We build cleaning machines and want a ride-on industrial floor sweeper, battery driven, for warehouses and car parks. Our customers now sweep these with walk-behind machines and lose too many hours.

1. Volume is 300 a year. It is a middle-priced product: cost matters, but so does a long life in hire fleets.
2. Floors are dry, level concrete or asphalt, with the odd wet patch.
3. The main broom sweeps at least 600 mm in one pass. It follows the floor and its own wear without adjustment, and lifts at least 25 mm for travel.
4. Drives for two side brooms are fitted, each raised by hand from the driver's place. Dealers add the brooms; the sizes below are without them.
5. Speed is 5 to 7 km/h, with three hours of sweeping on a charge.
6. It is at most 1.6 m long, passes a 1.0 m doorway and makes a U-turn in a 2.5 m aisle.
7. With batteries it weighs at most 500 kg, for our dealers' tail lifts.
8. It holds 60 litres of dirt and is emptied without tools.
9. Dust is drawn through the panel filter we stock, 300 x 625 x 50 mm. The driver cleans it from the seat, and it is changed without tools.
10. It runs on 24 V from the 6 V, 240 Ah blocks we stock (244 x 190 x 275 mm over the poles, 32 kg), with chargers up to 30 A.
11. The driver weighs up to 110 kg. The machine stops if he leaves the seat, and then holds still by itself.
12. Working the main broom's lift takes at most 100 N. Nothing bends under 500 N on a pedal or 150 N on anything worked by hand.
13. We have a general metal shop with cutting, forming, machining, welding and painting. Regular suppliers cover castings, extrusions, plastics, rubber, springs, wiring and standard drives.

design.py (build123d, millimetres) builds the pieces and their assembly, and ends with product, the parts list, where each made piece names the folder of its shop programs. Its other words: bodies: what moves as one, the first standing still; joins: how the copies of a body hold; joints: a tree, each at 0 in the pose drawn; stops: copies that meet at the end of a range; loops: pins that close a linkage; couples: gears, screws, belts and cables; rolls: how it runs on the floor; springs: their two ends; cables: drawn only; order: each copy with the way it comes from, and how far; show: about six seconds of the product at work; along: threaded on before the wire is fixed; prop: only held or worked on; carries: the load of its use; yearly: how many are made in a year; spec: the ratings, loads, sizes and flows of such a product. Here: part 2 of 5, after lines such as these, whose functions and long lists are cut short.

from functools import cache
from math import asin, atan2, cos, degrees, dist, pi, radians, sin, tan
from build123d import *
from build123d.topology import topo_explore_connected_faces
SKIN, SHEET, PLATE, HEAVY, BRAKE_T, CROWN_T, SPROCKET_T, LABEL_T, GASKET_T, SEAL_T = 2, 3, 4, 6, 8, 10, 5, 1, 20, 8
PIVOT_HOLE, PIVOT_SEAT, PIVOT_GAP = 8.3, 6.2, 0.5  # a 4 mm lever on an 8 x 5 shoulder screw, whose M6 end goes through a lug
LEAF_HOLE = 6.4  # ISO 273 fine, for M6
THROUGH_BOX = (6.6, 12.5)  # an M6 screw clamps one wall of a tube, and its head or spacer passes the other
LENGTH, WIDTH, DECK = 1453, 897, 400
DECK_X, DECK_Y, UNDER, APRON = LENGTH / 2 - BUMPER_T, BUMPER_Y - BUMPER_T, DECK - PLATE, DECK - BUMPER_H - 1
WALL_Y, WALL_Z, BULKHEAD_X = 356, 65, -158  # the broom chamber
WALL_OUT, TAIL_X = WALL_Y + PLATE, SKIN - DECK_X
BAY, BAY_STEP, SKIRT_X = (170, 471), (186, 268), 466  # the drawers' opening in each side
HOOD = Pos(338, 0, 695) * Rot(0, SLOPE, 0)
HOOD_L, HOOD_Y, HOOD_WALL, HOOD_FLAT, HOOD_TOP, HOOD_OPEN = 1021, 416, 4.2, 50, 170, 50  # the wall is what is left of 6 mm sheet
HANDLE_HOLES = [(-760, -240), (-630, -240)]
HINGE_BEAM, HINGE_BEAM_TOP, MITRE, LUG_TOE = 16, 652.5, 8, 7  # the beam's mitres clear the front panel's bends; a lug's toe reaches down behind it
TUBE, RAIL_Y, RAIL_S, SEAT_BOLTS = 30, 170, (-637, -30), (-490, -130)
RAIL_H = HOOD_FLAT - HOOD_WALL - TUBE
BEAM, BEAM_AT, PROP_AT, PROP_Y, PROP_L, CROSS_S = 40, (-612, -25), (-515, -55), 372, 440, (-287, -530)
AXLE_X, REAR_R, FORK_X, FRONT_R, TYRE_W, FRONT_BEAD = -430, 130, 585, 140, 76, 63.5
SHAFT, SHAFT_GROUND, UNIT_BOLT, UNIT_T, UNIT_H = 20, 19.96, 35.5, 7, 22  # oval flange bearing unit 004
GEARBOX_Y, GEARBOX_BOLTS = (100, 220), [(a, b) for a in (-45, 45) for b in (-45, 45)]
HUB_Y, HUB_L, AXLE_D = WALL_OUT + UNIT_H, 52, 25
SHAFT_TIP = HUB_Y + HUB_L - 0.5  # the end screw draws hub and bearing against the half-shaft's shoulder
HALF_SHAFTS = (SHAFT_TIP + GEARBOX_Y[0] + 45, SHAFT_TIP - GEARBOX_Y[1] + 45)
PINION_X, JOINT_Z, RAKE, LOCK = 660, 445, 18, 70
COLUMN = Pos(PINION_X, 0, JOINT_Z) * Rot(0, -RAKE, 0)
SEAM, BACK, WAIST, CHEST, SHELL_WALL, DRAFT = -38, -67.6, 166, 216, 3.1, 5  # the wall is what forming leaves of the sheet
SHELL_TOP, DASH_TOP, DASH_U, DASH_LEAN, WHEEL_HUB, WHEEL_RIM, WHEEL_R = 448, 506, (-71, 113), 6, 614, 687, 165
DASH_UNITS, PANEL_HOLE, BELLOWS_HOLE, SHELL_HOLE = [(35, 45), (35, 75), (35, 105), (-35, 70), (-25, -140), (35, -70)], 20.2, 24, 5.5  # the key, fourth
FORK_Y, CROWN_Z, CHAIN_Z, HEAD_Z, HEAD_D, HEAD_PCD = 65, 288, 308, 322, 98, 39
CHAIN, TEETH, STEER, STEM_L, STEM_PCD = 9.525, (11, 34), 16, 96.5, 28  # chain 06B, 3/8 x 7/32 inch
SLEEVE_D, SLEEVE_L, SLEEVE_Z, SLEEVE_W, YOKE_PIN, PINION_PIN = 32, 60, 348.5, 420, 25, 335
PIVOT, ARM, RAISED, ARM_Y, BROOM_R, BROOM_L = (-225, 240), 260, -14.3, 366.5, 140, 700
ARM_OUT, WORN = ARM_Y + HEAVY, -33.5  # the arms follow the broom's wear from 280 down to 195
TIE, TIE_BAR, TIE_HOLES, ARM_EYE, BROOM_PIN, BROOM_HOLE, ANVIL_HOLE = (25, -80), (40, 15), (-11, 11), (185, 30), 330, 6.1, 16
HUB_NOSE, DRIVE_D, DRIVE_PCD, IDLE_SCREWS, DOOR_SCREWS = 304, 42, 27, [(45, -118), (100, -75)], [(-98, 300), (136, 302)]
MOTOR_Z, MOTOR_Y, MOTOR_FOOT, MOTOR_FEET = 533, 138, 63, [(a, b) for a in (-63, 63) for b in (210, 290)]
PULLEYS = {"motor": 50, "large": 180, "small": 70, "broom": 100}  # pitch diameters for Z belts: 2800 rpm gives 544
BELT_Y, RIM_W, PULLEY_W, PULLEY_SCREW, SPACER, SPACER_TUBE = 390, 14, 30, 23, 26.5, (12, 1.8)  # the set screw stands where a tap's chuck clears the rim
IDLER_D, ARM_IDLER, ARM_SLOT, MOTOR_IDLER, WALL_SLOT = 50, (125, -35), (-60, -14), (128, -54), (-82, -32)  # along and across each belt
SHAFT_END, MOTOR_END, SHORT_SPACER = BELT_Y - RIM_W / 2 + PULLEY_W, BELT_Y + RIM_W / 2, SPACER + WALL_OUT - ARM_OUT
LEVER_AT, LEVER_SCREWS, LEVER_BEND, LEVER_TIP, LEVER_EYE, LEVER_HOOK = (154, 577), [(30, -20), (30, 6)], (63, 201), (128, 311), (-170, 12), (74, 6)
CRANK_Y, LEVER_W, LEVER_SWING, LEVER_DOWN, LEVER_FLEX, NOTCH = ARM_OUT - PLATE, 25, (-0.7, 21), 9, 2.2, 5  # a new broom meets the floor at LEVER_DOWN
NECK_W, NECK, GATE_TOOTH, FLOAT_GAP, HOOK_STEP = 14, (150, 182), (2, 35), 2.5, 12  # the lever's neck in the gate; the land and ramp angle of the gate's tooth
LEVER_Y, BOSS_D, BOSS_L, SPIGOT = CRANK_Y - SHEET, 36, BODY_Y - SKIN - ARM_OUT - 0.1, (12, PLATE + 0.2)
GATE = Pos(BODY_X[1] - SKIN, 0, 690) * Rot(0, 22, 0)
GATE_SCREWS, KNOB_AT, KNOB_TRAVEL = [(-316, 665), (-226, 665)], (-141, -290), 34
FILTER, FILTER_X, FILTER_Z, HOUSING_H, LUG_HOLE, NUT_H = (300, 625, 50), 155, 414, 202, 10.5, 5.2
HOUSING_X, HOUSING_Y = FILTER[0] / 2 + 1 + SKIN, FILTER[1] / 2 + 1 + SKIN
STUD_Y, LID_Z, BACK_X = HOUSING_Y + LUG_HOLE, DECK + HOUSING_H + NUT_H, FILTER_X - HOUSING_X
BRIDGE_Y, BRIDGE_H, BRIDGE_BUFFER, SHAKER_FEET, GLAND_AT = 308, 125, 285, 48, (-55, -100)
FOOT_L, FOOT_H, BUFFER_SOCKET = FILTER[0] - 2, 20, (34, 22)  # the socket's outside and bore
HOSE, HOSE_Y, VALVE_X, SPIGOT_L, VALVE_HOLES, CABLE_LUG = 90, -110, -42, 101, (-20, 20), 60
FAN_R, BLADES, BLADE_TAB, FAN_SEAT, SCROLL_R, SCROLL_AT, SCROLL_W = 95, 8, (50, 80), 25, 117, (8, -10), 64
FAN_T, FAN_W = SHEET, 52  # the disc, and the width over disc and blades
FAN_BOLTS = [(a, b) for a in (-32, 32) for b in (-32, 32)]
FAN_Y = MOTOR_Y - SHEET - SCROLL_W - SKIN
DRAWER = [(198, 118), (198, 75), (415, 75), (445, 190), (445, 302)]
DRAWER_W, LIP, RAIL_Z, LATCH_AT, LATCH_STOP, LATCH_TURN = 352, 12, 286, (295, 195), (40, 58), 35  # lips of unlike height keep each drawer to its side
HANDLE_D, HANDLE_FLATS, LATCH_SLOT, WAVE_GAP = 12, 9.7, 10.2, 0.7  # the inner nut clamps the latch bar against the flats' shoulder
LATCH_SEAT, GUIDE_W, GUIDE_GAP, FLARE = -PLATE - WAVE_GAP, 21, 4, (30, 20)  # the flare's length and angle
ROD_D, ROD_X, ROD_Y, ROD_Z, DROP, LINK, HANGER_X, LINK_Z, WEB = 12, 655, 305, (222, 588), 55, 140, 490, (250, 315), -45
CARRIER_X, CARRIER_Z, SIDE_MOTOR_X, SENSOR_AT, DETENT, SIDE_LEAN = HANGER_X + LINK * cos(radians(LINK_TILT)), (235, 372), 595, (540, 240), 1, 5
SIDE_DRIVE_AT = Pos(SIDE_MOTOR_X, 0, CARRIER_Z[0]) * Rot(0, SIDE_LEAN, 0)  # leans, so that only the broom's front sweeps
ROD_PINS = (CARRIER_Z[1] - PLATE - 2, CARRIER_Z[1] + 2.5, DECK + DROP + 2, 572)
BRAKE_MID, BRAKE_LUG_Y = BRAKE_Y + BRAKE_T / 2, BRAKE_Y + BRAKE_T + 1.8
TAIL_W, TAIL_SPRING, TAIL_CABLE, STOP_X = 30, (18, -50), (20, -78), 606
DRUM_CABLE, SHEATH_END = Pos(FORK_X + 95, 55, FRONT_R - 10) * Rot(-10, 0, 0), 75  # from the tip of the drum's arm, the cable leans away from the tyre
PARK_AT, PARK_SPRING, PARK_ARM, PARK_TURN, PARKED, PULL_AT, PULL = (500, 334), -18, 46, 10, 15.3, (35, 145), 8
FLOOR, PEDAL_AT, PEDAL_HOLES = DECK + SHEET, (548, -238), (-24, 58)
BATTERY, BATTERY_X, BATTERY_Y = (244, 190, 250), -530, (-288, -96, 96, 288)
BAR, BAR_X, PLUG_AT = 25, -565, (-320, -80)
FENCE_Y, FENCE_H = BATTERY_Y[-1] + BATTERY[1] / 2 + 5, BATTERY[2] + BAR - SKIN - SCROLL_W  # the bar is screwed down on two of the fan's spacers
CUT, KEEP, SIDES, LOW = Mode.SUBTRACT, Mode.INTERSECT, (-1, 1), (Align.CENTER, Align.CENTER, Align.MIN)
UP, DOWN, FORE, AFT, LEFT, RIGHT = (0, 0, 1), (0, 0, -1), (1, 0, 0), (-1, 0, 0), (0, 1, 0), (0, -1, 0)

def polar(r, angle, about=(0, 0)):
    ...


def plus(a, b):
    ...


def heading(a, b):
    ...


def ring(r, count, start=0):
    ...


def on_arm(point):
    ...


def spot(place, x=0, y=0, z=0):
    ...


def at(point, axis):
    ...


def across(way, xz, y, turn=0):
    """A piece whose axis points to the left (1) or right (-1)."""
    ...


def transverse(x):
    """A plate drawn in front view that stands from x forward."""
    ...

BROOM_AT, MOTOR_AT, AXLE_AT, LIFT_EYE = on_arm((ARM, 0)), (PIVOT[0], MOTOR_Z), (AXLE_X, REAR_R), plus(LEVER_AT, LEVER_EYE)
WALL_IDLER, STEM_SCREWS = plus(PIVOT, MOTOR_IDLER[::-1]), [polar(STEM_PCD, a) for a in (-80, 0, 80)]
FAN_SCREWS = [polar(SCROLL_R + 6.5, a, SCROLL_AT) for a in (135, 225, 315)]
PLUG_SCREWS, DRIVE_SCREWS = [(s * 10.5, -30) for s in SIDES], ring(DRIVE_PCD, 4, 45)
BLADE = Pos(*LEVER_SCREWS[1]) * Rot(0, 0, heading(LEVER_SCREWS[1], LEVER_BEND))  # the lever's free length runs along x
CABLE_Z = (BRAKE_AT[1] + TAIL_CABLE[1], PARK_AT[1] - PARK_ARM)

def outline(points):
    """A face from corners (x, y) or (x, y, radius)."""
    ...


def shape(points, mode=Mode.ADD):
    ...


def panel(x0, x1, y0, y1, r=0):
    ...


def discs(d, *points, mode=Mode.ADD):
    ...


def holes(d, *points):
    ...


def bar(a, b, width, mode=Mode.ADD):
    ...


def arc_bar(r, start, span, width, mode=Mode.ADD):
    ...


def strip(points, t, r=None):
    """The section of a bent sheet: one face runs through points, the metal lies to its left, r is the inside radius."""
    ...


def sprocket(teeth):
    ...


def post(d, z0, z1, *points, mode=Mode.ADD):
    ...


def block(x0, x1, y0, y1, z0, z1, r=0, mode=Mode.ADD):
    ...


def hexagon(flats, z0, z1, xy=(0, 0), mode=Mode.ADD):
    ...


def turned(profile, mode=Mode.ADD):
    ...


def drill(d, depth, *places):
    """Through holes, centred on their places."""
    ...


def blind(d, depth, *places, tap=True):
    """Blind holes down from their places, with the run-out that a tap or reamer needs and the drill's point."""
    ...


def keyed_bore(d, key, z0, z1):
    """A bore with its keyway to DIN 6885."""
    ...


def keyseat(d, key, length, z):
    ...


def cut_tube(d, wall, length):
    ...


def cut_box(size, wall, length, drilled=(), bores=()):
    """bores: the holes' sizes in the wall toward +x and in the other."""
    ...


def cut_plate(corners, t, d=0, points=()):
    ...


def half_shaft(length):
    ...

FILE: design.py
SEAT, JOURNAL, STUB_L, HUB_END = SHAFT_GROUND / 2, 10.005, SHAFT_END - HUB_NOSE, BROOM_L / 2 - HUB_NOSE  # the journal is k5, for two bearings 6804
DRIVE_Y, DRIVE_L = BROOM_L / 2 + 3, 26

SHAFTS = {"long": half_shaft(HALF_SHAFTS[0]), "short": half_shaft(HALF_SHAFTS[1]),
          "counter": dict(profile=[(SEAT, 0), (SEAT, 2 * SHAFT_END)], keys=(PULLEY_W / 2, 2 * SHAFT_END - PULLEY_W / 2), key_l=16),
          "broom": dict(profile=[(SEAT, 0), (SEAT, HUB_END), (11.5, HUB_END), (11.5, HUB_END + 3), (JOURNAL, HUB_END + 3), (JOURNAL, HUB_END + 3 + DRIVE_L),
                                 (SEAT, HUB_END + 4 + DRIVE_L), (SEAT, STUB_L)], keys=(STUB_L - PULLEY_W / 2,), key_l=16, pins=[BROOM_PIN - HUB_NOSE]),
          "idle": dict(profile=[(SEAT, 0), (SEAT, ARM_OUT + HEAVY + UNIT_H - HUB_NOSE)], pins=[BROOM_PIN - HUB_NOSE])}


# ---- Main broom

COLLAR = [(15, 0), (28, 0), (28, 6), (24, 6), (24, 13.5), (23.5, 14), (15, 14)]
BROOM_HUB = [(10.05, 0), (20, 0), (29.9, 14), (29.9, HUB_END), (10.05, HUB_END)]
DRIVE_BOSS = [(15.99, 0), (DRIVE_D / 2, 0), (DRIVE_D / 2, ARM_OUT - DRIVE_Y), (33, ARM_OUT - DRIVE_Y), (33, DRIVE_L), (15.99, DRIVE_L), (15.99, DRIVE_L - 7), (14.5, DRIVE_L - 7),
              (14.5, 7), (15.99, 7)]  # N7 for two bearings 6804


def make_pivot_collar():
    with BuildPart() as p:
        turned(COLLAR)
    return p.part


def make_broom_arm():
    x = ARM_IDLER[0]
    with BuildPart() as p:
        with BuildSketch():
            shape([(-38, 38, 36), (ARM_EYE[0] + 10, 46, 20), (ARM, 30), (ARM, -20), (ARM - 35, -26, 20), (x + 10, ARM_SLOT[0] - 18, 20), (TIE[0] - 26, TIE[1] - 14, 10), (-38, -20, 40)])
            discs(68, (ARM, 0))
            holes(48.4, (0, 0))
            holes(DRIVE_D + 0.3, (ARM, 0))
            holes(4, *[plus((ARM, 0), xy) for xy in DRIVE_SCREWS])
            holes(9, *[plus(TIE, (a, 0)) for a in TIE_HOLES])
            holes(6, ARM_EYE)
            bar(*[(x, end) for end in ARM_SLOT], 8.5, CUT)
        extrude(amount=HEAVY)
    return p.part


def make_drive_boss():  # carries the driven hub by itself while the broom is out
    with BuildPart() as p:
        turned(DRIVE_BOSS)
        post(4.5, 0, DRIVE_L, *DRIVE_SCREWS, mode=CUT)
    return p.part


def make_pivot_arm():
    a, b = IDLE_SCREWS
    with BuildPart() as p:
        with BuildSketch():
            shape([(-38, 38, 36), (40, 38, 36), (b[0] + 16, b[1] - 3, 12), (a[0] - 2, a[1] - 19, 12), (TIE[0] - 26, TIE[1] - 14, 10), (-38, -20, 40)])
            holes(48.4, (0, 0))
            holes(9, *[plus(TIE, (x, 0)) for x in TIE_HOLES])
            holes(8, a, b)
        extrude(amount=HEAVY)
    return p.part


def make_idle_arm():  # two wing screws free it, and the broom slides out to the left
    (a, b), bolts = IDLE_SCREWS, [polar(s * UNIT_BOLT, -WORN, (ARM, 0)) for s in SIDES]
    with BuildPart() as p:
        with BuildSketch():
            bar(a, b, 28)
            bar(b, (ARM, 0), 32)
            bar(*bolts, 26)
            discs(46, (ARM, 0))
            holes(26, (ARM, 0))
            holes(9, *bolts)
            holes(8.2, a, b)
        extrude(amount=HEAVY)
    return p.part


def make_tie_bar():
    with BuildPart() as p:
        Box(*TIE_BAR, 2 * ARM_Y)
        blind(8, 16, *[at((x, 0, s * ARM_Y), (0, 0, s)) for x in TIE_HOLES for s in SIDES])
    return p.part


def make_broom_hub():
    with BuildPart() as p:
        turned(BROOM_HUB)
        drill(BROOM_HOLE, 70, at((0, 0, BROOM_PIN - HUB_NOSE), FORE))
        drill(ANVIL_HOLE, 40, at((20, 0, BROOM_PIN - HUB_NOSE), FORE))  # a hollow anvil backs the shaft through it while the pin is pressed in
    return p.part


def pulley_groove(name):
    """Section Z to ISO 4183: 8.5 wide at the pitch line, which lies 2 under the rim; 34 degrees up to a diameter of 80, else 38."""
    r, angle = PULLEYS[name] / 2, 34 if PULLEYS[name] <= 80 else 38
    return [(r + h, RIM_W / 2 + s * (4.25 + h * tan(radians(angle / 2)))) for s, h in [(-1, 2), (-1, -7), (1, -7), (1, 2)]]


def pulley_sizes(name):
    return (14, 5, 34) if name == "motor" else (SHAFT, 6, 40)  # bore, key, hub


def make_pulley(name):
    r, (bore, key, hub) = PULLEYS[name] / 2 + 2, pulley_sizes(name)
    with BuildPart() as p:
        turned([(0, 0), (r, 0), *pulley_groove(name), (r, RIM_W), (hub / 2, RIM_W), (hub / 2, PULLEY_W), (0, PULLEY_W)])
        keyed_bore(bore, key, 0, PULLEY_W)
        drill(5, hub / 2, at((-hub / 4 - 1, 0, PULLEY_SCREW), FORE))
    return p.part


def make_spacer(length=SPACER):
    return cut_tube(*SPACER_TUBE, length)


def make_motor_stool():
    top = MOTOR_Z - MOTOR_FOOT
    with BuildPart() as p:
        with BuildSketch(Plane.XZ.offset(-250)):
            strip([(85, DECK), (85, top), (-85, top), (-85, DECK)], PLATE)
        extrude(amount=65, both=True)
        drill(6.6, 20, *[Pos(*xy, top) for xy in MOTOR_FEET])
    return p.part


def make_lift_lever():  # a leaf of spring steel: it is bent sideways out of the gate's notch, and springs back in
    with BuildPart() as p:
        with BuildSketch():
            for a, b in [LEVER_SCREWS, (LEVER_SCREWS[1], LEVER_BEND), (LEVER_BEND, LEVER_TIP)]:
                bar(a, b, LEVER_W)
            with Locations(BLADE):  # the neck is past the gate's tooth before a new broom meets the floor
                for s in SIDES:
                    bar(*[(x, s * (NECK_W + LEVER_W) / 2) for x in NECK], LEVER_W, CUT)
            holes(LEAF_HOLE, *LEVER_SCREWS)
        extrude(amount=SHEET)
    return p.part

def make_lever_crank():  # its spring bears about a third of the broom's weight; in the inner hole the broom presses harder, in the outer one less
    hooks = [plus(LEVER_HOOK, (k * HOOK_STEP, 0)) for k in (-1, 0, 1)]
    with BuildPart() as p:
        with BuildSketch():
            Circle(BOSS_D / 2 + 4)
            bar(LEVER_EYE, (0, 0), LEVER_W)
            bar(*LEVER_SCREWS, LEVER_W)
            bar((0, LEVER_HOOK[1]), hooks[-1], 12)
            holes(SPIGOT[0] + 0.25, (0, 0))
            holes(PIVOT_SEAT, LEVER_EYE)
            holes(LEAF_HOLE, *LEVER_SCREWS)
            holes(4.5, *hooks)
        extrude(amount=PLATE)
    return p.part


BOSS = [(0, 0), (BOSS_D / 2, 0), (BOSS_D / 2, BOSS_L), (SPIGOT[0] / 2, BOSS_L), (SPIGOT[0] / 2, BOSS_L + SPIGOT[1]), (0, BOSS_L + SPIGOT[1])]


def make_lever_boss():
    with BuildPart() as p:
        turned(BOSS)
        blind(6, 13, Pos(0, 0, BOSS[-1][1]), at((0, 0, 0), DOWN))
    return p.part


def make_lift_link():
    length = dist(LIFT_EYE, on_arm(ARM_EYE))
    with BuildPart() as p:
        with BuildSketch():
            bar((0, 0), (length, 0), 20)
            holes(PIVOT_HOLE, (0, 0), (length, 0))
        extrude(amount=PLATE)
    return p.part


def gate_x(turn, edge):
    """Where the lever's rear (1) or front (-1) edge meets the gate."""
    line = GATE.inverse() * across(-1, LEVER_AT, 0, turn) * BLADE * Pos(0, edge * NECK_W / 2)
    (x0, _, z0), (x1, _, z1) = spot(line), spot(line, 1)
    return (min if edge > 0 else max)(x0 + (x1 - x0) * (z - z0) / (z1 - z0) for z in (0, -SHEET))


def make_lever_gate():  # a tooth holds the broom up; behind its ramp the lever springs straight, and floats with the broom clear of both edges
    (x, _, z), y = spot(GATE), -CRANK_Y
    front, notch, back = gate_x(LEVER_SWING[0], -1), gate_x(0, 1), gate_x(LEVER_SWING[1], 1)
    crest, ramp = notch - GATE_TOOTH[0], (NOTCH + FLOAT_GAP) / tan(radians(GATE_TOOTH[1]))
    with BuildPart() as p:
        with BuildSketch(Plane.XZ.offset(212)):
            strip([(x, HINGE_BEAM_TOP + 2), (x, z), spot(GATE, -228)[::2]], SHEET)
        extrude(amount=182)
        with BuildSketch(Plane(GATE)):
            shape([(front, y - 0.3), (front, y + NOTCH + 6), (back, y + NOTCH + 6), (back, y - FLOAT_GAP), (crest - ramp, y - FLOAT_GAP),
                   (crest, y + NOTCH), (notch, y + NOTCH), (notch, y - 0.3)])
            shape(panel(-240, -190, -347, -200, 6))  # lets the filter by
            discs(12.5, KNOB_AT)
        extrude(amount=10, both=True, mode=CUT)
        drill(6.6, 10, *[at((x, *yz), FORE) for yz in GATE_SCREWS])
    return p.part


# ---- Filter and fan

def make_filter_frame():
    x, y = HOUSING_X, HOUSING_Y
    with BuildPart() as p:
        with BuildSketch():
            strip([(-x, -y), (x, -y), (x, y), (-x, y)], SKIN)
        extrude(amount=HOUSING_H)
    return p.part


def make_filter_back():
    return cut_plate(panel(SKIN - HOUSING_Y, HOUSING_Y - SKIN, DECK, DECK + HOUSING_H), SKIN, HOSE + 0.4, [(HOSE_Y, MOTOR_Z)])


def make_screw_lug():
    return cut_plate([(-15, -LUG_HOLE), (15, -LUG_HOLE), (15, 9, 6), (-15, 9, 6)], PLATE, 6, [(0, 0)])


def make_filter_gasket():
    with BuildPart() as p:
        with BuildSketch():
            RectangleRounded(FILTER[0], FILTER[1], 3)
            RectangleRounded(FILTER[0] - 40, FILTER[1] - 40, 5, mode=CUT)
        extrude(amount=GASKET_T)
    return p.part


def make_filter_cover():
    x = HOUSING_X + 9
    with BuildPart() as p:
        with BuildSketch(Plane.XZ):
            strip([(-x, 16), (-x, 0), (x, 0), (x, 16)], SKIN)
        extrude(amount=STUD_Y + 12, both=True)
        drill(7, 10, *[Pos(0, s * STUD_Y) for s in SIDES])
        drill(PANEL_HOLE, 10, Pos(*GLAND_AT))
    return p.part


def make_cover_seal():
    with BuildPart() as p:
        with BuildSketch():
            RectangleRounded(2 * HOUSING_X + 8, 2 * HOUSING_Y + 8, 5)
            RectangleRounded(2 * HOUSING_X - 14, 2 * HOUSING_Y - 14, 3, mode=CUT)
        extrude(amount=SEAL_T)
    return p.part


def make_shaker_bridge():  # stands on the filter, and shakes with it between the gasket and two buffers
    with BuildPart() as p:
        add(cut_box(BEAM, SHEET, 2 * BRIDGE_Y, [BRIDGE_Y + s * BRIDGE_BUFFER for s in SIDES], (8,)))
        for d, wall in zip(THROUGH_BOX, SIDES):
            drill(d, BEAM / 2, *[at((wall * BEAM / 2, 0, BRIDGE_Y + s * SHAKER_FEET), FORE) for s in SIDES])
    return p.part


def make_bridge_foot():  # spans the filter's rim, so that the housing centres the bridge as it is lowered in
    half = [(FOOT_L / 2, 0, 6), (FOOT_L / 2, FOOT_H, 6), (60, FOOT_H, 20), (BEAM / 2 + 4, BRIDGE_H, 3)]
    return cut_plate(half + [(-x, z, r) for x, z, r in half[::-1]], SHEET)


def make_buffer_socket():  # welded under the lid, it takes a buffer's tapered head and holds the bridge in rubber, clear of the walls
    with BuildPart() as p:
        with BuildSketch():
            Circle(BUFFER_SOCKET[0] / 2)
            holes(BUFFER_SOCKET[1], (0, 0))
        extrude(amount=HEAVY)
    return p.part


VALVE_Z = BACK_X + SKIN - VALVE_X


def make_valve_spigot():
    with BuildPart() as p:
        add(cut_tube(HOSE, SKIN, SPIGOT_L))
        drill(8.3, 2 * HOSE, at((0, 0, VALVE_Z), FORE))
    return p.part


def make_valve_disc():
    with BuildPart() as p:
        with BuildSketch():
            Circle(HOSE / 2 - SKIN - 1)
            holes(4.5, *[(0, z) for z in VALVE_HOLES])
        extrude(amount=SKIN)
    return p.part


SPINDLE, HANDLE_ROD, ROD_BEND = (-52, 58, 32), (-24, 46, 118), 1.5  # from, to and arm of each cranked rod; its bend in diameters


def cranked_rod(d, start, end, arm):
    with BuildPart() as p:
        with BuildLine(Plane.XZ):
            FilletPolyline((0, start), (0, end), (arm, end), radius=ROD_BEND * d)
        with BuildSketch(Plane.XY.offset(start)):
            Circle(d / 2)
        sweep()
    return p.part


def make_valve_spindle():
    with BuildPart() as p:
        add(cranked_rod(8, *SPINDLE))
        drill(4, 20, *[at((0, 0, z), (1, 1, 0)) for z in VALVE_HOLES])
        drill(2.5, 20, Pos(SPINDLE[2] - 8, 0, SPINDLE[1]))
    return p.part


def make_fan_plate(inlet=False):
    x, y = SCROLL_AT
    with BuildPart() as p:
        with BuildSketch():
            shape(panel(x - SCROLL_R - 4, x + SCROLL_R + 4, y - SCROLL_R - 4, y + SCROLL_R + 4, 12))
            holes(HOSE + 0.4 if inlet else 20, (0, 0))
            holes(6.6, *FAN_SCREWS)
            if not inlet:
                holes(6.6, *FAN_BOLTS)
        extrude(amount=SKIN if inlet else SHEET)
    return p.part


def make_fan_scroll():  # blows upward at its front
    with BuildPart() as p:
        with BuildSketch():
            Circle(SCROLL_R)
            Circle(SCROLL_R - SKIN, mode=CUT)
            shape([(0, 0), (200, 0), polar(300, 60)], CUT)
            shape(panel(SCROLL_R - SKIN, SCROLL_R, 0, SCROLL_R))
        extrude(amount=SCROLL_W)
    return p.part


def make_fan_spigot():
    return cut_tube(HOSE, SKIN, 45)


def make_fan_disc():  # slots place the blades; the welded fan is balanced to G6.3 by grinding its rim
    with BuildPart() as p:
        with BuildSketch():
            Circle(FAN_R)
            holes(FAN_SEAT, (0, 0))
            with PolarLocations(sum(BLADE_TAB) / 2, BLADES):
                Rectangle(BLADE_TAB[1] - BLADE_TAB[0] + 0.2, SKIN + 0.2, mode=CUT)
        extrude(amount=FAN_T)
    return p.part


def make_fan_blade():
    (a, b), top = BLADE_TAB, FAN_W - FAN_T
    return cut_plate([(38, 0), (a, 0), (a, -FAN_T), (b, -FAN_T), (b, 0), (FAN_R - 3, 0), (FAN_R - 3, top, 3), (50, top, 3), (38, 30, 3)], SKIN)


FAN_HUB = [(0, 0), (20, 0), (20, 4), (FAN_SEAT / 2 - 0.01, 4), (FAN_SEAT / 2 - 0.01, 30), (0, 30)]


def make_fan_hub():
    with BuildPart() as p:
        turned(FAN_HUB)
        keyed_bore(14, 5, 0, 30)
    return p.part


# ---- Drawers

def make_drawer_tray():
    x, z = DRAWER[-1]
    with BuildPart() as p:
        with BuildSketch(Plane.XZ):
            strip([*DRAWER, (x + LIP, z)], SKIN)
        extrude(amount=DRAWER_W / 2, both=True)
    return p.part


def make_drawer_rail():
    x, z = DRAWER[0][0], RAIL_Z
    with BuildPart() as p:
        with BuildSketch(Plane.XZ):
            strip([(x - LIP, z), (x, z), (x, z - 30)], SKIN)
        extrude(amount=DRAWER_W / 2, both=True)
    return p.part


def make_drawer_end():
    return cut_plate([*DRAWER[1:], (DRAWER[0][0], RAIL_Z)], SKIN)


def make_drawer_face():
    (_, low), foot, knee, (x, top) = DRAWER[1:]
    with BuildPart() as p:
        with BuildSketch():
            shape([(BAY_STEP[0] + 2, low, 2), foot, knee, (x, top - 15, 2), (SKIRT_X - 4, top - 15, 2), (SKIRT_X - 4, APRON - 1, 2), (BAY[0] + 2, APRON - 1, 2),
                   (BAY[0] + 2, BAY_STEP[1] + 2, 2), (*plus(BAY_STEP, (2, 2)), 2)])
            holes(HANDLE_D + 0.3, LATCH_AT)
            holes(PIVOT_SEAT, plus(LATCH_AT, LATCH_STOP))
        extrude(amount=PLATE)
    return p.part


def make_drawer_handle():
    with BuildPart() as p:
        add(cranked_rod(HANDLE_D, *HANDLE_ROD))
        for s in SIDES:  # two flats turn the latch bar
            block(*sorted((s * HANDLE_FLATS / 2, s * HANDLE_D)), -HANDLE_D, HANDLE_D, HANDLE_ROD[0], LATCH_SEAT, mode=CUT)
    return p.part


def make_latch_bar():  # stands behind the side wall; two wave washers keep it there
    r, angle = dist((0, 0), LATCH_STOP), heading((0, 0), LATCH_STOP)
    with BuildPart() as p:
        with BuildSketch():
            shape([(-16, -22, 10), (r + 14, 2, 10), (r + 10, 62, 50), (16, 88, 8), (16, 137, 8), (-16, 137, 8)])
            add(Face(Wire.make_circle(HANDLE_D / 2 + 0.1)) & outline(panel(-LATCH_SLOT / 2, LATCH_SLOT / 2, -HANDLE_D, HANDLE_D)), mode=CUT)
            arc_bar(r, angle - LATCH_TURN, LATCH_TURN, PIVOT_HOLE, CUT)
        extrude(amount=PLATE)
    return p.part


# ---- Side broom lifts

def make_lift_hanger():
    with BuildPart() as p:
        with BuildSketch():
            shape([(HANGER_X - 15, UNDER), (HANGER_X - 15, 222, 8), (SENSOR_AT[0] + 14, 222, 8), (SENSOR_AT[0] + 14, UNDER)])
            holes(PIVOT_SEAT, *[(HANGER_X, z) for z in LINK_Z])
            holes(12, SENSOR_AT)
        extrude(amount=PLATE)
    return p.part


def make_side_link():
    with BuildPart() as p:
        with BuildSketch():
            bar((0, 0), (LINK, 0), 20)
            holes(PIVOT_HOLE, (0, 0), (LINK, 0))
        extrude(amount=PLATE)
    return p.part


def make_carrier():
    top, y, (x0, x1) = CARRIER_Z[1], WEB - PLATE, (SIDE_MOTOR_X - 35, ROD_X + 18)
    with BuildPart() as p:
        with BuildSketch(Plane.YZ.offset(x1)):
            strip([(16, top), (y, top), (y, top - 14)], PLATE)
        extrude(amount=-31)
        with BuildSketch(Plane.XZ.offset(-WEB)):
            shape([*[spot(SIDE_DRIVE_AT, x - SIDE_MOTOR_X, 0, 14)[::2] for x in (x0, x1)], (x1, top - 14), (x0, top - 14)])
        extrude(amount=PLATE)
        with BuildSketch(Plane(SIDE_DRIVE_AT * transverse(x0 - SIDE_MOTOR_X))):
            strip([(y, 14), (y, 0), (38, 0)], PLATE)
        extrude(amount=x1 - x0)
        drill(ROD_D + 0.3, 20, Pos(ROD_X, 0, top))
        drill(ROD_D + 1, 20, SIDE_DRIVE_AT * Pos((ROD_X - SIDE_MOTOR_X) / cos(radians(SIDE_LEAN)), 0))
        drill(16, 20, SIDE_DRIVE_AT)
        drill(6.6, 20, *[SIDE_DRIVE_AT * Pos(*xy) for xy in ring(24, 3)])
        drill(PIVOT_SEAT, 20, *[across(1, (CARRIER_X, z + DROP / 2), WEB) for z in LINK_Z])
    return p.part


def make_lift_rod():
    with BuildPart() as p:
        post(ROD_D, 0, ROD_Z[1] - ROD_Z[0])
        drill(4, 20, *[at((0, 0, z - ROD_Z[0]), FORE) for z in ROD_PINS])
    return p.part


def make_rod_catch():  # the rod's pin sits in a cross notch; lifted and given a quarter turn, it goes down through the slot
    top, half = DROP + DETENT, (DETENT * (4 - DETENT)) ** 0.5
    with BuildPart() as p:
        with BuildSketch(Plane.YZ):
            strip([(32, 0), (32, top), (-32, top), (-32, 0)], SHEET)
        extrude(amount=20, both=True)
        block(-7.5, 10.5, -17, 17, 0, top, 3, CUT)
        block(-16, 16, -half, half, 0, top, mode=CUT)
    return p.part


SIDE_HUB = [(6.01, 0), (40, 0), (40, 8), (15, 8), (15, 30), (6.01, 30)]


def make_side_hub():  # takes the side broom by three screws
    with BuildPart() as p:
        turned(SIDE_HUB)
        post(6, 0, 8, *ring(30, 3), mode=CUT)
        drill(5, 16, at((-9, 0, 20), FORE))
    return p.part


def make_battery_fence():
    x, y = BATTERY_X + BATTERY[0] / 2 + 5, FENCE_Y
    with BuildPart() as p:
        with BuildSketch():
            strip([(x - 220, -y), (x, -y), (x, y), (x - 220, y)], SKIN)
        extrude(amount=FENCE_H)
    return p.part


BAR_Y = FENCE_Y + LUG_HOLE


def make_battery_bar():  # holds the batteries down
    return cut_box(BAR, SKIN, 2 * BAR_Y + 20, [10, 2 * BAR_Y + 10], THROUGH_BOX)


# ---- Bought parts

FLATS = {6: 10, 8: 13, 12: 18, 16: 24, 20: 30}


def hex_bolt(d, length):
    with BuildPart() as p:
        post(d, -length, 0)
        hexagon(FLATS[d], 0, {6: 4, 8: 5.3, 16: 10}[d])
    return p.part


def button_screw(d, length):
    head, high = {4: (7.6, 2.2), 6: (10.5, 3.3), 8: (14, 4.4)}[d]
    with BuildPart() as p:
        turned([(0, -length), (d / 2, -length), (d / 2, 0), (head / 2, 0), (head / 2, 0.2 * high), (0.4 * head, 0.65 * high), (0.24 * head, high), (0, high)])
        hexagon(0.63 * d, 0.35 * high, high, mode=CUT)
    return p.part


def shoulder_screw(length=5):
    with BuildPart() as p:
        turned([(0, -length - 11), (3, -length - 11), (3, -length), (4, -length), (4, 0), (6.5, 0), (6.5, 5.5), (0, 5.5)])
        hexagon(4, 2, 5.5, mode=CUT)
    return p.part


def wing_screw():
    with BuildPart() as p:
        with BuildSketch(Plane.XZ):
            shape([(-6, 1), (6, 1), (20, 14), (18, 20), (13, 20), (5, 10), (-5, 10), (-13, 20), (-18, 20), (-20, 14)])
        extrude(amount=1.5, both=True)
        turned([(0, -12), (4, -12), (4, 0), (8, 0), (6.2, 10), (0, 10)])
    return p.part


def adjuster():
    """Hollow screw whose head takes the end of a cable's sheath."""
    with BuildPart() as p:
        post(6, -16, 0)
        hexagon(8, 0, 10)
        turned([(0, -16), (1.3, -16), (1.3, 2), (2.7, 2), (2.7, 10), (0, 10)], CUT)
    return p.part


def nut(d, high):
    with BuildPart() as p:
        hexagon(FLATS[d], 0, high)
        post(d, 0, high, mode=CUT)
    return p.part


def lock_nut(d):
    high, top = {6: (5.2, 7), 8: (6.8, 9.2), 12: (10.8, 14.4), 16: (14.8, 19.6)}[d]
    with BuildPart() as p:
        add(nut(d, high))
        turned([(d / 2, high), (0.47 * FLATS[d], high), (0.47 * FLATS[d], (high + 2 * top) / 3), (0.4 * FLATS[d], top), (d / 2, top)])
    return p.part


def wing_nut():
    with BuildPart() as p:
        with BuildSketch(Plane.XZ):
            shape([(-5, 1), (5, 1), (15, 11), (14, 15.6), (10, 15.6), (4, 7.8), (-4, 7.8), (-10, 15.6), (-14, 15.6), (-15, 11)])
        extrude(amount=1.2, both=True)
        turned([(0, 0), (6, 0), (4.8, 7.8), (0, 7.8)])
        post(6, 0, 16, mode=CUT)
    return p.part


def pin(d, z0, z1):
    with BuildPart() as p:
        post(d, z0, z1)
    return p.part


def split_pin():
    """Lies along x through the lift rod: the eye ahead of it, the legs spread behind."""
    with BuildPart() as p:
        with Locations(at((-0.5, 0, 0), FORE)):
            Cylinder(1.85, ROD_D + 3)
        with BuildSketch():
            discs(7.4, (ROD_D / 2 + 3.8, 0))
            holes(3.7, (ROD_D / 2 + 3.8, 0))
            for s in SIDES:
                bar(root := (-ROD_D / 2 - 1.5, s * 0.6), polar(5.5, s * 120, root), 1.85)
        extrude(amount=1.8, both=True)
    return p.part


def key(size, length):
    """Stands in a shaft's seat on the +x side; x = 0 is the seat's floor."""
    with BuildPart() as p:
        with BuildSketch(Plane.YZ):
            SlotOverall(length, size, rotation=90)
        extrude(amount=size)
    return p.part


def bearing_ring(bore, outside, width, inner):
    split_d = bore + 0.32 * (outside - bore)
    return cut_tube(split_d, (split_d - bore) / 2, width) if inner else cut_tube(outside, (outside - split_d) / 2 - 0.3, width)


def idler_pulley():
    with BuildPart() as p:
        turned([(6.6, 0), (11, 0), (11, -2.5), (IDLER_D / 2, -2.5), (IDLER_D / 2, 9.5), (11, 9.5), (11, 7), (6.6, 7)])
    return p.part


def unit_housing():
    with BuildPart() as p:
        with BuildSketch():
            add(Face(loop(((-UNIT_BOLT, 0), 9.5), ((0, 0), 27.5), ((UNIT_BOLT, 0), 9.5), ((0, 0), 27.5))))
            holes(9, (-UNIT_BOLT, 0), (UNIT_BOLT, 0))
        extrude(amount=UNIT_T)
        turned([(0, 0), (27, 0), (27, 14, 4), (0, 14)])
        post(32.2, 0, 14, mode=CUT)
    return p.part


def unit_insert():
    with BuildPart() as p:
        turned([(SHAFT / 2, 2), (SHAFT / 2 + 1, 1), (16, 1), (16, UNIT_H), (SHAFT / 2, UNIT_H)])
        drill(5, 12, at((-13, 0, 18), FORE))
    return p.part


def bush():
    with BuildPart() as p:
        turned([(8.03, -16), (10.02, -16), (10.02, 0), (12, 0), (12, 2), (8.03, 2)])
    return p.part


def tyre(r, bead):
    w = TYRE_W / 2
    with BuildPart() as p:
        turned([(bead, 8 - w), (bead + 9, 8 - w), (bead + 22, -w, 12), (r, -w, 20), (r, w, 20), (bead + 22, w, 12), (bead + 9, w - 8), (bead, w - 8)])
        with BuildSketch(Plane.XY.offset(6)) as tread:
            with PolarLocations(r, 36):
                Rectangle(14, 5)
        for z in (0, -w - 6):
            extrude(Pos(0, 0, z) * tread.sketch, w - 6, mode=CUT)
    return p.part

def rim(bead, hub, z0, z1, bore):
    w = TYRE_W / 2 - 8
    with BuildPart() as p:
        turned([(bore / 2, z0), (hub, z0), (hub, 10), (bead - 4, 10), (bead - 4, -w - 3), (bead + 8, -w - 3), (bead + 8, -w), (bead, -w), (bead, w), (bead + 8, w), (bead + 8, w + 3),
                (bead - 4, w + 3), (bead - 12, 18), (hub, 18), (hub, z1), (bore / 2, z1)])
        for xy in ring((bead - 12 + hub) / 2, 6):
            hexagon(11, 18, 25, xy)
        if bore == SHAFT:
            keyed_bore(SHAFT, 6, z0, z1)
    return p.part


def brake_plate():
    """The front hub's spindle with the back plate of its drum brake."""
    cable_at = across(-1, (FORK_X, FRONT_R), 0).inverse() * DRUM_CABLE
    with BuildPart() as p:
        turned([(8.1, -FORK_Y), (22, -FORK_Y), (22, -52), (62, -52), (62, -40), (15, -40), (15, 30.5), (20, 30.5), (20, FORK_Y), (8.1, FORK_Y)])
        post(16, -FORK_Y, -52, (0, 38))
        block(30, 100, 30, 44, -58, -50)
        block(87, 103, 30, 44, -70, -50)
        add(cable_at * Pos(0, 0, SHEATH_END - 25) * Solid.make_cylinder(5, 25))  # its adjuster takes the cable's sheath
        drill(2.6, SHEATH_END, cable_at * Pos(0, 0, SHEATH_END * 2 / 3))
        post(6, -FORK_Y, -50, (0, 38), mode=CUT)
        post(10.2, -52, -42, (45, -10), mode=CUT)
    return p.part


def brake_arm():
    with BuildPart() as p:
        with BuildSketch(Plane.XY.offset(-58)):
            bar((45, -10), (95, -10), 16)
        extrude(amount=5)
        post(10, -53, -42, (45, -10))
    return p.part


def yoke():
    with BuildPart() as p:
        with BuildSketch(Plane.YZ):
            bar((0, 0), (0, 20), 12)
            holes(6.1, (0, 0))
        extrude(amount=15, both=True)
        block(-10, 10, -7, 7, -7, 14, mode=CUT)
        post(32, 14, 34)
        post(STEER, 16, 34, mode=CUT)
        drill(5, 40, at((0, 0, YOKE_PIN), FORE))
    return p.part


def joint_cross():
    with BuildPart() as p:
        Box(13, 13, 11)
        for axis in (FORE, LEFT):
            with Locations(at((0, 0, 0), axis)):
                Cylinder(3, 30)
                Cylinder(4.5, 19.8)
    return p.part


def pinion():
    with BuildPart() as p:
        with BuildSketch():
            sprocket(TEETH[0])
        extrude(amount=5)
        post(24, 5, SLEEVE_Z - 2.3 - CHAIN_Z)
        post(STEER, 0, 50, mode=CUT)
        drill(5, 40, at((0, 0, PINION_PIN - CHAIN_Z), FORE))
    return p.part


def loop(*wheels):
    """The line that runs anticlockwise round wheels, each a centre and a radius; a wheel of negative radius lies outside it."""
    runs, edges = list(zip(wheels, wheels[1:] + wheels[:1])), []
    angles = [heading(a, b) + degrees(asin((r - s) / dist(a, b))) - 90 for (a, r), (b, s) in runs]
    for ((a, r), (b, s)), start, end in zip(runs, angles, angles[1:] + angles[:1]):
        middle = start + ((end - start) % 360 - 360 * (s < 0)) / 2
        edges += [Edge.make_line(polar(r, start, a), polar(s, start, b)), Edge.make_three_point_arc(*[polar(s, w, b) for w in (start, middle, end)])]
    return Wire(edges)


def v_belt(d0, idler, d1, span):
    def body(h):
        line = loop(((0, 0), d0 / 2 + h), (idler, h - 2 - IDLER_D / 2), ((span, 0), d1 / 2 + h))
        return [Pos(0, 0, s * (4.25 + h * tan(radians(19)))) * Face(line) for s in SIDES]
    (a, b), (c, d) = body(2), body(-4)
    with BuildPart() as p:
        loft([a, b])
        loft([a, c, d, b], ruled=True, mode=CUT)
    return p.part


def chain():
    r0, r1 = [CHAIN / 2 / sin(pi / n) for n in TEETH[::-1]]
    line = lambda h: loop(((0, 0), r0 + h), ((PINION_X - FORK_X, 0), r1 + h))
    with BuildPart() as p:
        extrude(Pos(0, 0, -2.5) * Face(line(4), [line(-4)]), 10, dir=UP)
        extrude(Pos(0, 0, -0.2) * Face(line(2.25), [line(-5)]), 5.4, dir=UP, mode=CUT)
    return p.part


def steering_wheel():
    rise = WHEEL_RIM - WHEEL_HUB
    with BuildPart() as p:
        with Locations((0, 0, rise)):
            Torus(WHEEL_R - 12, 14)
        turned([(0, 0), (23, 0), (26, 20), (44, 48), (40, 62, 6), (0, 62)])
        with BuildSketch(Plane.XZ) as spoke:
            shape([(15, 14), (WHEEL_R - 10, rise - 8), (WHEEL_R - 14, rise + 5), (15, 44)])
        arm = Solid.extrude(Pos(0, 13) * spoke.sketch.face(), (0, -26, 0))
        add([Rot(0, 0, a) * arm for a in (60, 180, 300)])
        keyed_bore(STEER, 5, 0, 35)
        post(6.6, 0, 62, mode=CUT)
        post(22, 42, 62, mode=CUT)
    return p.part


def bellows():
    folds = [(24 - 5 * (k % 2), 2 + 6.5 * k) for k in range(17)]
    with BuildPart() as p:
        turned([(9, -5), (12.5, -4.5), (12.5, -SHELL_WALL), (12, -SHELL_WALL), (12, 0), (24, 0), *folds, (22, 107.5), (17, 107.5), *[(r - 3, z) for r, z in folds[:0:-1]], (19, 3), (9, 3)])
    return p.part


def spans(p):
    """The quadratic pieces of a smooth curve that follows the polygon p from end to end."""
    joints = [p[0], *[(a + b) / 2 for a, b in zip(p[1:-2], p[2:-1])], p[-1]]
    return list(zip(joints, p[1:-1], joints[1:]))


def pad(place, rows):
    """Piped upholstery from sections: where each lies, its half width, and the heights of its base, bolsters and dish."""
    net = []
    for station, w, base, bolster, dish in rows:
        side = [(0.92 * w, base), (w, (base + bolster) / 2), (0.88 * w, bolster), (0.55 * w, dish)]
        net.append([Vector(place(station, a, b)) for a, b in [(0, base), *side, *[(-a, b) for a, b in side[::-1]], (0, base)]])
    bands = [zip(*map(spans, zip(*band))) for band in zip(*map(spans, zip(*net)))]
    ends = [Face(Wire([Edge.make_bezier(*span) for span in spans(row)])) for row in (net[0], net[-1])]
    seams = [Wire([Edge.make_bezier(*span) for span in spans([(row[k] + row[k + 1]) / 2 for row in net])[:-1]]) for k in (2, 6)]
    piping = [Solid.sweep(Face(Wire.make_circle(4, Plane(seam @ 0, z_dir=seam % 0))), seam) for seam in seams]
    return Solid(Shell([Face.make_bezier_surface(patch) for band in bands for patch in band] + ends)).fix().fuse(*piping)


def seat():
    """A one-piece upholstered bucket seat on two runners, with a seat switch."""
    cushion = [(-80, 195, 815, 882, 862), (20, 230, 812, 902, 866), (140, 238, 812, 928, 872), (240, 236, 812, 906, 879), (292, 226, 812, 890, 878), (292, 190, 836, 860, 856)]
    back = [(822, 208, -102, 6, -30), (900, 234, -114, -10, -46), (1000, 236, -124, -46, -60), (1075, 238, -130, -20, -66), (1135, 240, -132, 22, -68),
            (1220, 206, -136, -36, -72), (1300, 140, -136, -72, -78), (1300, 30, -112, -100, -102)]
    with BuildPart() as p:
        add(pad(lambda x, y, z: (x, y, z), cushion))
        add(pad(lambda z, y, x: (x, y, z), back))
        loft([Plane.YZ.offset(x) * outline(panel(-y, y, 1160 - h, 1160 + h, 22)) for x, y, h in [(-85, 100, 70), (-52, 84, 54)]])  # shoulder pad
        extrude(Plane.XZ * outline([(-52, 895), (-68, 1000), (-74, 1085), (0, 1085), (0, 895)]), 2, both=True, mode=CUT)  # seam
        with BuildSketch(Plane(Pos(125, 0, 866) * Rot(0, -3, 0))) as seam:
            RectangleRounded(210, 240, 40)
            RectangleRounded(202, 232, 36, mode=CUT)
        extrude(seam.sketch, 40, mode=CUT)
        split(bisect_by=Plane(HOOD * Pos(0, 0, HOOD_FLAT + 6)))
        (s0, s1), h = SEAT_BOLTS, HOOD_FLAT
        runner = outline([(s0 - 14, h), (s1 + 14, h), (s1 + 14, h + 5), (s1 - 20, h + 5), (s1 - 30, h + 48), (s0 + 60, h + 20), (s0 + 45, h + 5), (s0 - 14, h + 5)])
        for s in SIDES:
            extrude(HOOD * (Plane.XZ.offset(s * RAIL_Y) * runner), 15, both=True)
        drill(9, 12, *[HOOD * Pos(x, s * RAIL_Y, h) for x in SEAT_BOLTS for s in SIDES])
    return p.part


def bridge_handle():
    half = dist(*HANDLE_HOLES) / 2
    with BuildPart() as p:
        with BuildSketch(Plane.XZ):
            shape([(-half - 16, 0), (14 - half, 0), (20 - half, 24, 8), (half - 20, 24, 8), (half - 14, 0), (half + 16, 0), (half, 38, 20), (-half, 38, 20)])
        extrude(amount=14, both=True)
        post(6, 0, 14, (-half, 0), (half, 0), mode=CUT)
    return p.part


def buffer():
    with BuildPart() as p:
        high = RAIL_H - BEAM_AT[1] - BEAM / 2
        turned([(0, -8), (3.5, -8), (4.7, -SHEET), (4, -SHEET), (4, 0), (12, 0), (10, high, 3), (0, high)])
    return p.part


def flat_grip():
    length = dist(LEVER_BEND, LEVER_TIP)
    with BuildPart() as p:
        with BuildSketch(Plane.XY.offset(-3.5)):
            shape([(22, -15.5), (length + 16, -15.5, 14), (length + 16, 15.5, 14), (22, 15.5)])
        extrude(amount=10)
        with BuildSketch():
            bar((0, 0), (length, 0), LEVER_W - 0.6)
        extrude(amount=SHEET, mode=CUT)
    return p.part


def round_grip():
    with BuildPart() as p:
        turned([(5.8, 0), (10, 0, 2), (10, 60, 2), (7.5, 64), (8.5, 68), (8.5, 100, 4), (0, 100), (0, 96), (5.8, 96)])
    return p.part


def t_handle():
    with BuildPart() as p:
        add(Pos(0, 0, 20) * Rot(90, 0, 0) * Solid.revolve(Plane.XZ * outline([(0, -53), (9, -53, 7), (12, 0, 200), (9, 53, 7), (0, 53)]), 360, Axis.Z))
        post(24, -10, 18)
        post(ROD_D, -10, ROD_Z[1] - ROD_PINS[3], mode=CUT)
        drill(4, 30, at((0, 0, 0), FORE))
    return p.part


def control_holder():
    with BuildPart() as p:
        turned([(3.1, -20), (6, -20), (6, 0), (10, 0), (10, 4), (5.5, 4), (5.5, 55), (3.1, 55)])
    return p.part


def control_knob():
    with BuildPart() as p:
        turned([(0, -24), (5, -24), (5, -20), (3, -20), (3, 55 + KNOB_TRAVEL), (8, 55 + KNOB_TRAVEL), (15, 100, 6), (12, 114, 6), (0, 114)])
    return p.part


def pull_holder():
    with BuildPart() as p:
        turned([(3.1, -20), (6, -20), (6, 0), (10, 0), (10, 4), (6, 4), (6, 14), (3.1, 14)])
    return p.part


def pull_knob():
    with BuildPart() as p:
        turned([(0, -24 - PULL), (5, -24 - PULL), (5, -20 - PULL), (3, -20 - PULL), (3, 14), (7, 14), (7, 28, 6), (22, 33, 3), (22, 43, 5), (0, 45)])
    return p.part


def panel_unit(top, snap=True):
    """A switch, gauge or socket for a 20.2 hole in 3 mm sheet; it snaps in, or takes a nut."""
    barrel = [(9.6, -24), (9.6, -9), (10.5, -3.7), (10.5, -3.2), (10, -3.2)] if snap else [(10, -24)]
    with BuildPart() as p:
        turned([(0, -24), *barrel, (10, 0), (13, 0), (13, 3), *top])
        post(3, -30, -24, (0, -5), (0, 5))
        if top[-1][1] == 14:  # the key
            block(-3, 3, -11, 11, 14, 30, 2.5)
    return p.part


def pedal_base():
    with BuildPart() as p:
        block(-34, 68, -30, 30, 0, 6, 4)
        for s in SIDES:
            block(-12, 12, s * 25 - 4, s * 25 + 4, 6, 28, 2)
        block(30, 48, -20, 20, 6, 36, 3)
        drill(8.2, 70, at((0, 0, 18), LEFT))
        post(6.6, 0, 6, *[(x, 0) for x in PEDAL_HOLES], mode=CUT)
    return p.part


def treadle():
    with BuildPart() as p:
        with BuildSketch(Plane.XZ):
            strip([(-2, 0), (8, 50), (42, 84)], 8, 50)
        extrude(amount=20.5, both=True)
        for y in (-14, -2, 10):
            extrude(Plane.XZ.offset(y) * outline([(-10, 16), (-2, 54, 50), (33, 89), (38, 85), (5, 50), (-2, 16)]), 4, dir=RIGHT)
        with Locations(at((0, 0, 0), LEFT)):
            Cylinder(4, 58)
            Cylinder(9, 41)
    return p.part


def gearmotor():
    wide = GEARBOX_Y[1] - GEARBOX_Y[0]
    with BuildPart() as p:
        block(-62, 62, -62, 62, 0, wide, 14)
        with Locations(at((-160, 30, wide / 2), FORE)):
            Cylinder(50, 200)
        post(35.2, 0, 45, mode=CUT)
        post(35.2, wide - 45, wide, mode=CUT)
        post(8, 0, 16, *GEARBOX_BOLTS, mode=CUT)
    return p.part


def output_sleeve():
    with BuildPart() as p:
        post(35, 0, 45)
        keyed_bore(SHAFT, 6, 0, 45)
    return p.part


def sweep_motor():
    """Foot and face mounted; z runs from its face toward the pulley."""
    with BuildPart() as p:
        turned([(7.1, 0), (56, 0, 4), (56, 222, 4), (7.1, 222)])
        block(-73, 73, MOTOR_FOOT - 6, MOTOR_FOOT, 57, 167, 0)
        block(-30, 30, 45, MOTOR_FOOT, 57, 167)
        post(6, 0, 14, *FAN_BOLTS, mode=CUT)
        drill(6.6, 14, *[at((x, MOTOR_FOOT - 3, y - MOTOR_Y), LEFT) for x, y in MOTOR_FEET])
    return p.part


FAN_HUB_Y = MOTOR_Y - SHEET - 5


def motor_shaft():
    start, end = FAN_HUB_Y - 29 - MOTOR_Y, MOTOR_END - MOTOR_Y
    with BuildPart() as p:
        post(14, start, end)
        post(18, FAN_HUB_Y - MOTOR_Y, -0.2)
        for z in (start + 14, end - PULLEY_W / 2):
            keyseat(14, 5, 20, z)
        blind(6, 14, at((0, 0, start), DOWN))
    return p.part


def side_motor():
    with BuildPart() as p:
        turned([(6.1, 0), (33, 0), (33, 40), (31, 40), (31, 118, 5), (0, 118), (0, 20), (6.1, 20)])
        post(6, 0, 12, *ring(24, 3), mode=CUT)
    return p.part


def side_shaft():
    with BuildPart() as p:
        post(12, -40, 20)
        block(-7, -5, -6, 6, -40, -10, mode=CUT)
    return p.part


def broom():
    with BuildPart() as p:
        with BuildSketch():
            Circle(35)
            with PolarLocations(0, 10, 18):
                add(outline([(33, -4), (BROOM_R, -11), (BROOM_R, 11), (33, 4)]))
            Circle(BROOM_R - 0.01, mode=KEEP)
            holes(60, (0, 0))
        extrude(amount=BROOM_L / 2, both=True)
        slot = [(-3.5, BROOM_PIN - 3.5, 3), (3.5, BROOM_PIN - 3.5, 3), (3.5, BROOM_L / 2 - 8), (6.5, BROOM_L / 2), (-6.5, BROOM_L / 2), (-3.5, BROOM_L / 2 - 8)]
        for turn in (0, 180):  # the core slips onto the hubs' pins
            extrude(Rot(turn, 0, 0) * (Plane.YZ * outline(slot)), 36, both=True, mode=CUT)
    return p.part


def panel_filter():
    x, y = FILTER[0] / 2, FILTER[1] / 2
    with BuildPart() as p:
        block(-x, x, -y, y, 0, FILTER[2], 3)
        block(20 - x, x - 20, 20 - y, y - 20, 0, FILTER[2], mode=CUT)
        pleats = [(20 - y + (2 * y - 40) * k / 24, 3 + 38 * (k % 2)) for k in range(25)]
        extrude(Plane.YZ * outline(pleats + [(a, b + 5) for a, b in pleats[::-1]]), x - 20, both=True)
    return p.part


def hose():
    x, y = PIVOT[0], FAN_Y - 8
    with BuildPart() as p:
        with BuildLine():
            FilletPolyline((x, y), (x, HOSE_Y), (VALVE_X - 20, HOSE_Y), radius=110)
        with BuildSketch(Plane((x, y, 0), z_dir=RIGHT)):
            Circle(HOSE / 2 + 3)
            Circle(HOSE / 2 - 0.2, mode=CUT)
        sweep()
    return p.part


def hose_clip():
    with BuildPart() as p:
        block(HOSE / 2, HOSE / 2 + 14, -10, 10, 0, 12)
        post(HOSE + 7.4, 0, 12)
        post(HOSE + 6, 0, 12, mode=CUT)
    return p.part


def shaker():
    with BuildPart() as p:
        block(-58, 58, -20, 20, 0, 8, 5)
        with Locations(at((0, 0, 38), LEFT)):
            Cylinder(34, 130)
        post(6.6, 0, 8, *[(s * SHAKER_FEET, 0) for s in SIDES], mode=CUT)
    return p.part


POLES = [(-90, -60), (90, 60)]


def battery():
    x, y, z = BATTERY
    with BuildPart() as p:
        block(-x / 2, x / 2, -y / 2, y / 2, 0, z, 6)
        post(16, z, z + 25, *POLES)
        post(26, z, z + 12, (-70, 20), (0, 0), (70, -20))
    return p.part


def pole_fuse():
    """A cube fuse on a clamp for the battery's plus pole."""
    with BuildPart() as p:
        block(-20, 42, -12, 12, 0, 12, 4)
        block(18, 40, -11, 11, 12, 24, 2)
        post(8, 24, 36, (29, 0))
        post(16, 0, 12, mode=CUT)
        block(-20, 0, -1, 1, 0, 12, mode=CUT)
    return p.part


def plug_half():
    with BuildPart() as p:
        block(-23.5, 23.5, -54, -10, 0, 21)
        block(-23.5, 23.5, -10, 10, 0, 10.5)
        post(4.5, 0, 21, *PLUG_SCREWS, mode=CUT)
    return p.part


def gland():
    with BuildPart() as p:
        turned([(3.5, -13), (10, -13), (10, 0), (12, 0), (12, 18, 5), (3.5, 18)])
    return p.part


TERMINALS = [(x, y) for y in (-24, -8, 8, 24) for x in range(-72, 73, 16)]


def switch_box(length, wide, terminals):
    with BuildPart() as p:
        block(-length / 2 - 18, length / 2 + 18, -wide / 2, wide / 2, 0, 4, 4)
        block(-length / 2, length / 2, -wide / 2, wide / 2, 4, 50, 4)
        post(6, 50, 60, *terminals)
        post(4.5, 0, 4, *[(s * (length / 2 + 9), 0) for s in SIDES], mode=CUT)
    return p.part


def horn():
    with BuildPart() as p:
        turned([(0, -12), (3, -12), (3, 0), (14, 0), (14, 12), (35, 14), (35, 24, 4), (0, 28)])
    return p.part


def grommet():
    with BuildPart() as p:
        turned([(13, -6), (16, -6), (17, -PLATE), (16, -PLATE), (16, 0), (19, 0), (19, 2), (13, 2)])
    return p.part


if __name__ == "__main__":
    def both(piece, place):
        return [place(s) * piece for s in SIDES]

    def each(piece, places):
        return [place * piece for place in places]

    def behind(grip, places):
        return [place * at((0, 0, -grip), DOWN) for place in places]

    def hood_side(y, sh):
        return HOOD * across(-1, sh, y)

    arm = across(-1, PIVOT, 0, RAISED)
    units = [*[across(s, AXLE_AT, s * WALL_OUT) for s in SIDES], *[across(-s, PIVOT, s * WALL_Y, -90) for s in SIDES], across(1, BROOM_AT, ARM_OUT + HEAVY, RAISED - WORN)]
    inserts = [u * Rot(0, 0, -90 * u.z_axis.direction.Y) for u in units]
    half_shafts = [across(s, AXLE_AT, s * (SHAFT_TIP - length)) for s, length in zip(SIDES, HALF_SHAFTS)]
    wheels = [across(s, AXLE_AT, s * (WIDTH - TYRE_W) / 2) for s in SIDES]
    hub_z = HUB_Y - (WIDTH - TYRE_W) / 2
    front = across(-1, (FORK_X, FRONT_R), 0)
    pulleys = {"motor": across(-1, MOTOR_AT, MOTOR_END), "large": across(1, PIVOT, SHAFT_END - PULLEY_W),
               "small": across(-1, PIVOT, PULLEY_W - SHAFT_END), "broom": across(-1, BROOM_AT, PULLEY_W - SHAFT_END)}
    stubs, drive_boss = [across(s, BROOM_AT, s * HUB_NOSE) for s in SIDES], across(-1, BROOM_AT, -DRIVE_Y, RAISED)
    drive_bearings = [drive_boss * Pos(0, 0, z) for z in (0, DRIVE_L - 7)]
    idlers = [across(-1, on_arm(ARM_IDLER), -ARM_OUT), across(1, WALL_IDLER, WALL_OUT)]
    rollers = [i * Pos(0, 0, z) for i, z in zip(idlers, (SHORT_SPACER, SPACER))]
    fan, fan_case = across(-1, MOTOR_AT, FAN_HUB_Y), across(-1, MOTOR_AT, MOTOR_Y)
    sleeves = [Pos(PINION_X, 0, SLEEVE_Z), COLUMN * Pos(0, 0, SLEEVE_W)]
    yokes = [Pos(PINION_X, 0, JOINT_Z) * Rot(180, 0, 0), COLUMN * Rot(0, 0, 90)]

    lid, valve = Pos(FILTER_X, 0, LID_Z), Pos(VALVE_X, HOSE_Y, MOTOR_Z)
    bridge_top = Pos(FILTER_X, 0, FILTER_Z + FILTER[2] + BRIDGE_H)
    studs, bar_screws = [Pos(FILTER_X, s * STUD_Y, DECK + HOUSING_H) for s in SIDES], [Pos(BAR_X, s * BAR_Y, DECK + FENCE_H) for s in SIDES]
    valve_lug = across(1, (BACK_X, MOTOR_Z + SPINDLE[1]), HOSE_Y - 80, 180)
    adjusters = [at((STOP_X + HEAVY, BRAKE_MID, z), FORE) for z in CABLE_Z] + [valve_lug * at((CABLE_LUG, 0, 0), DOWN)]
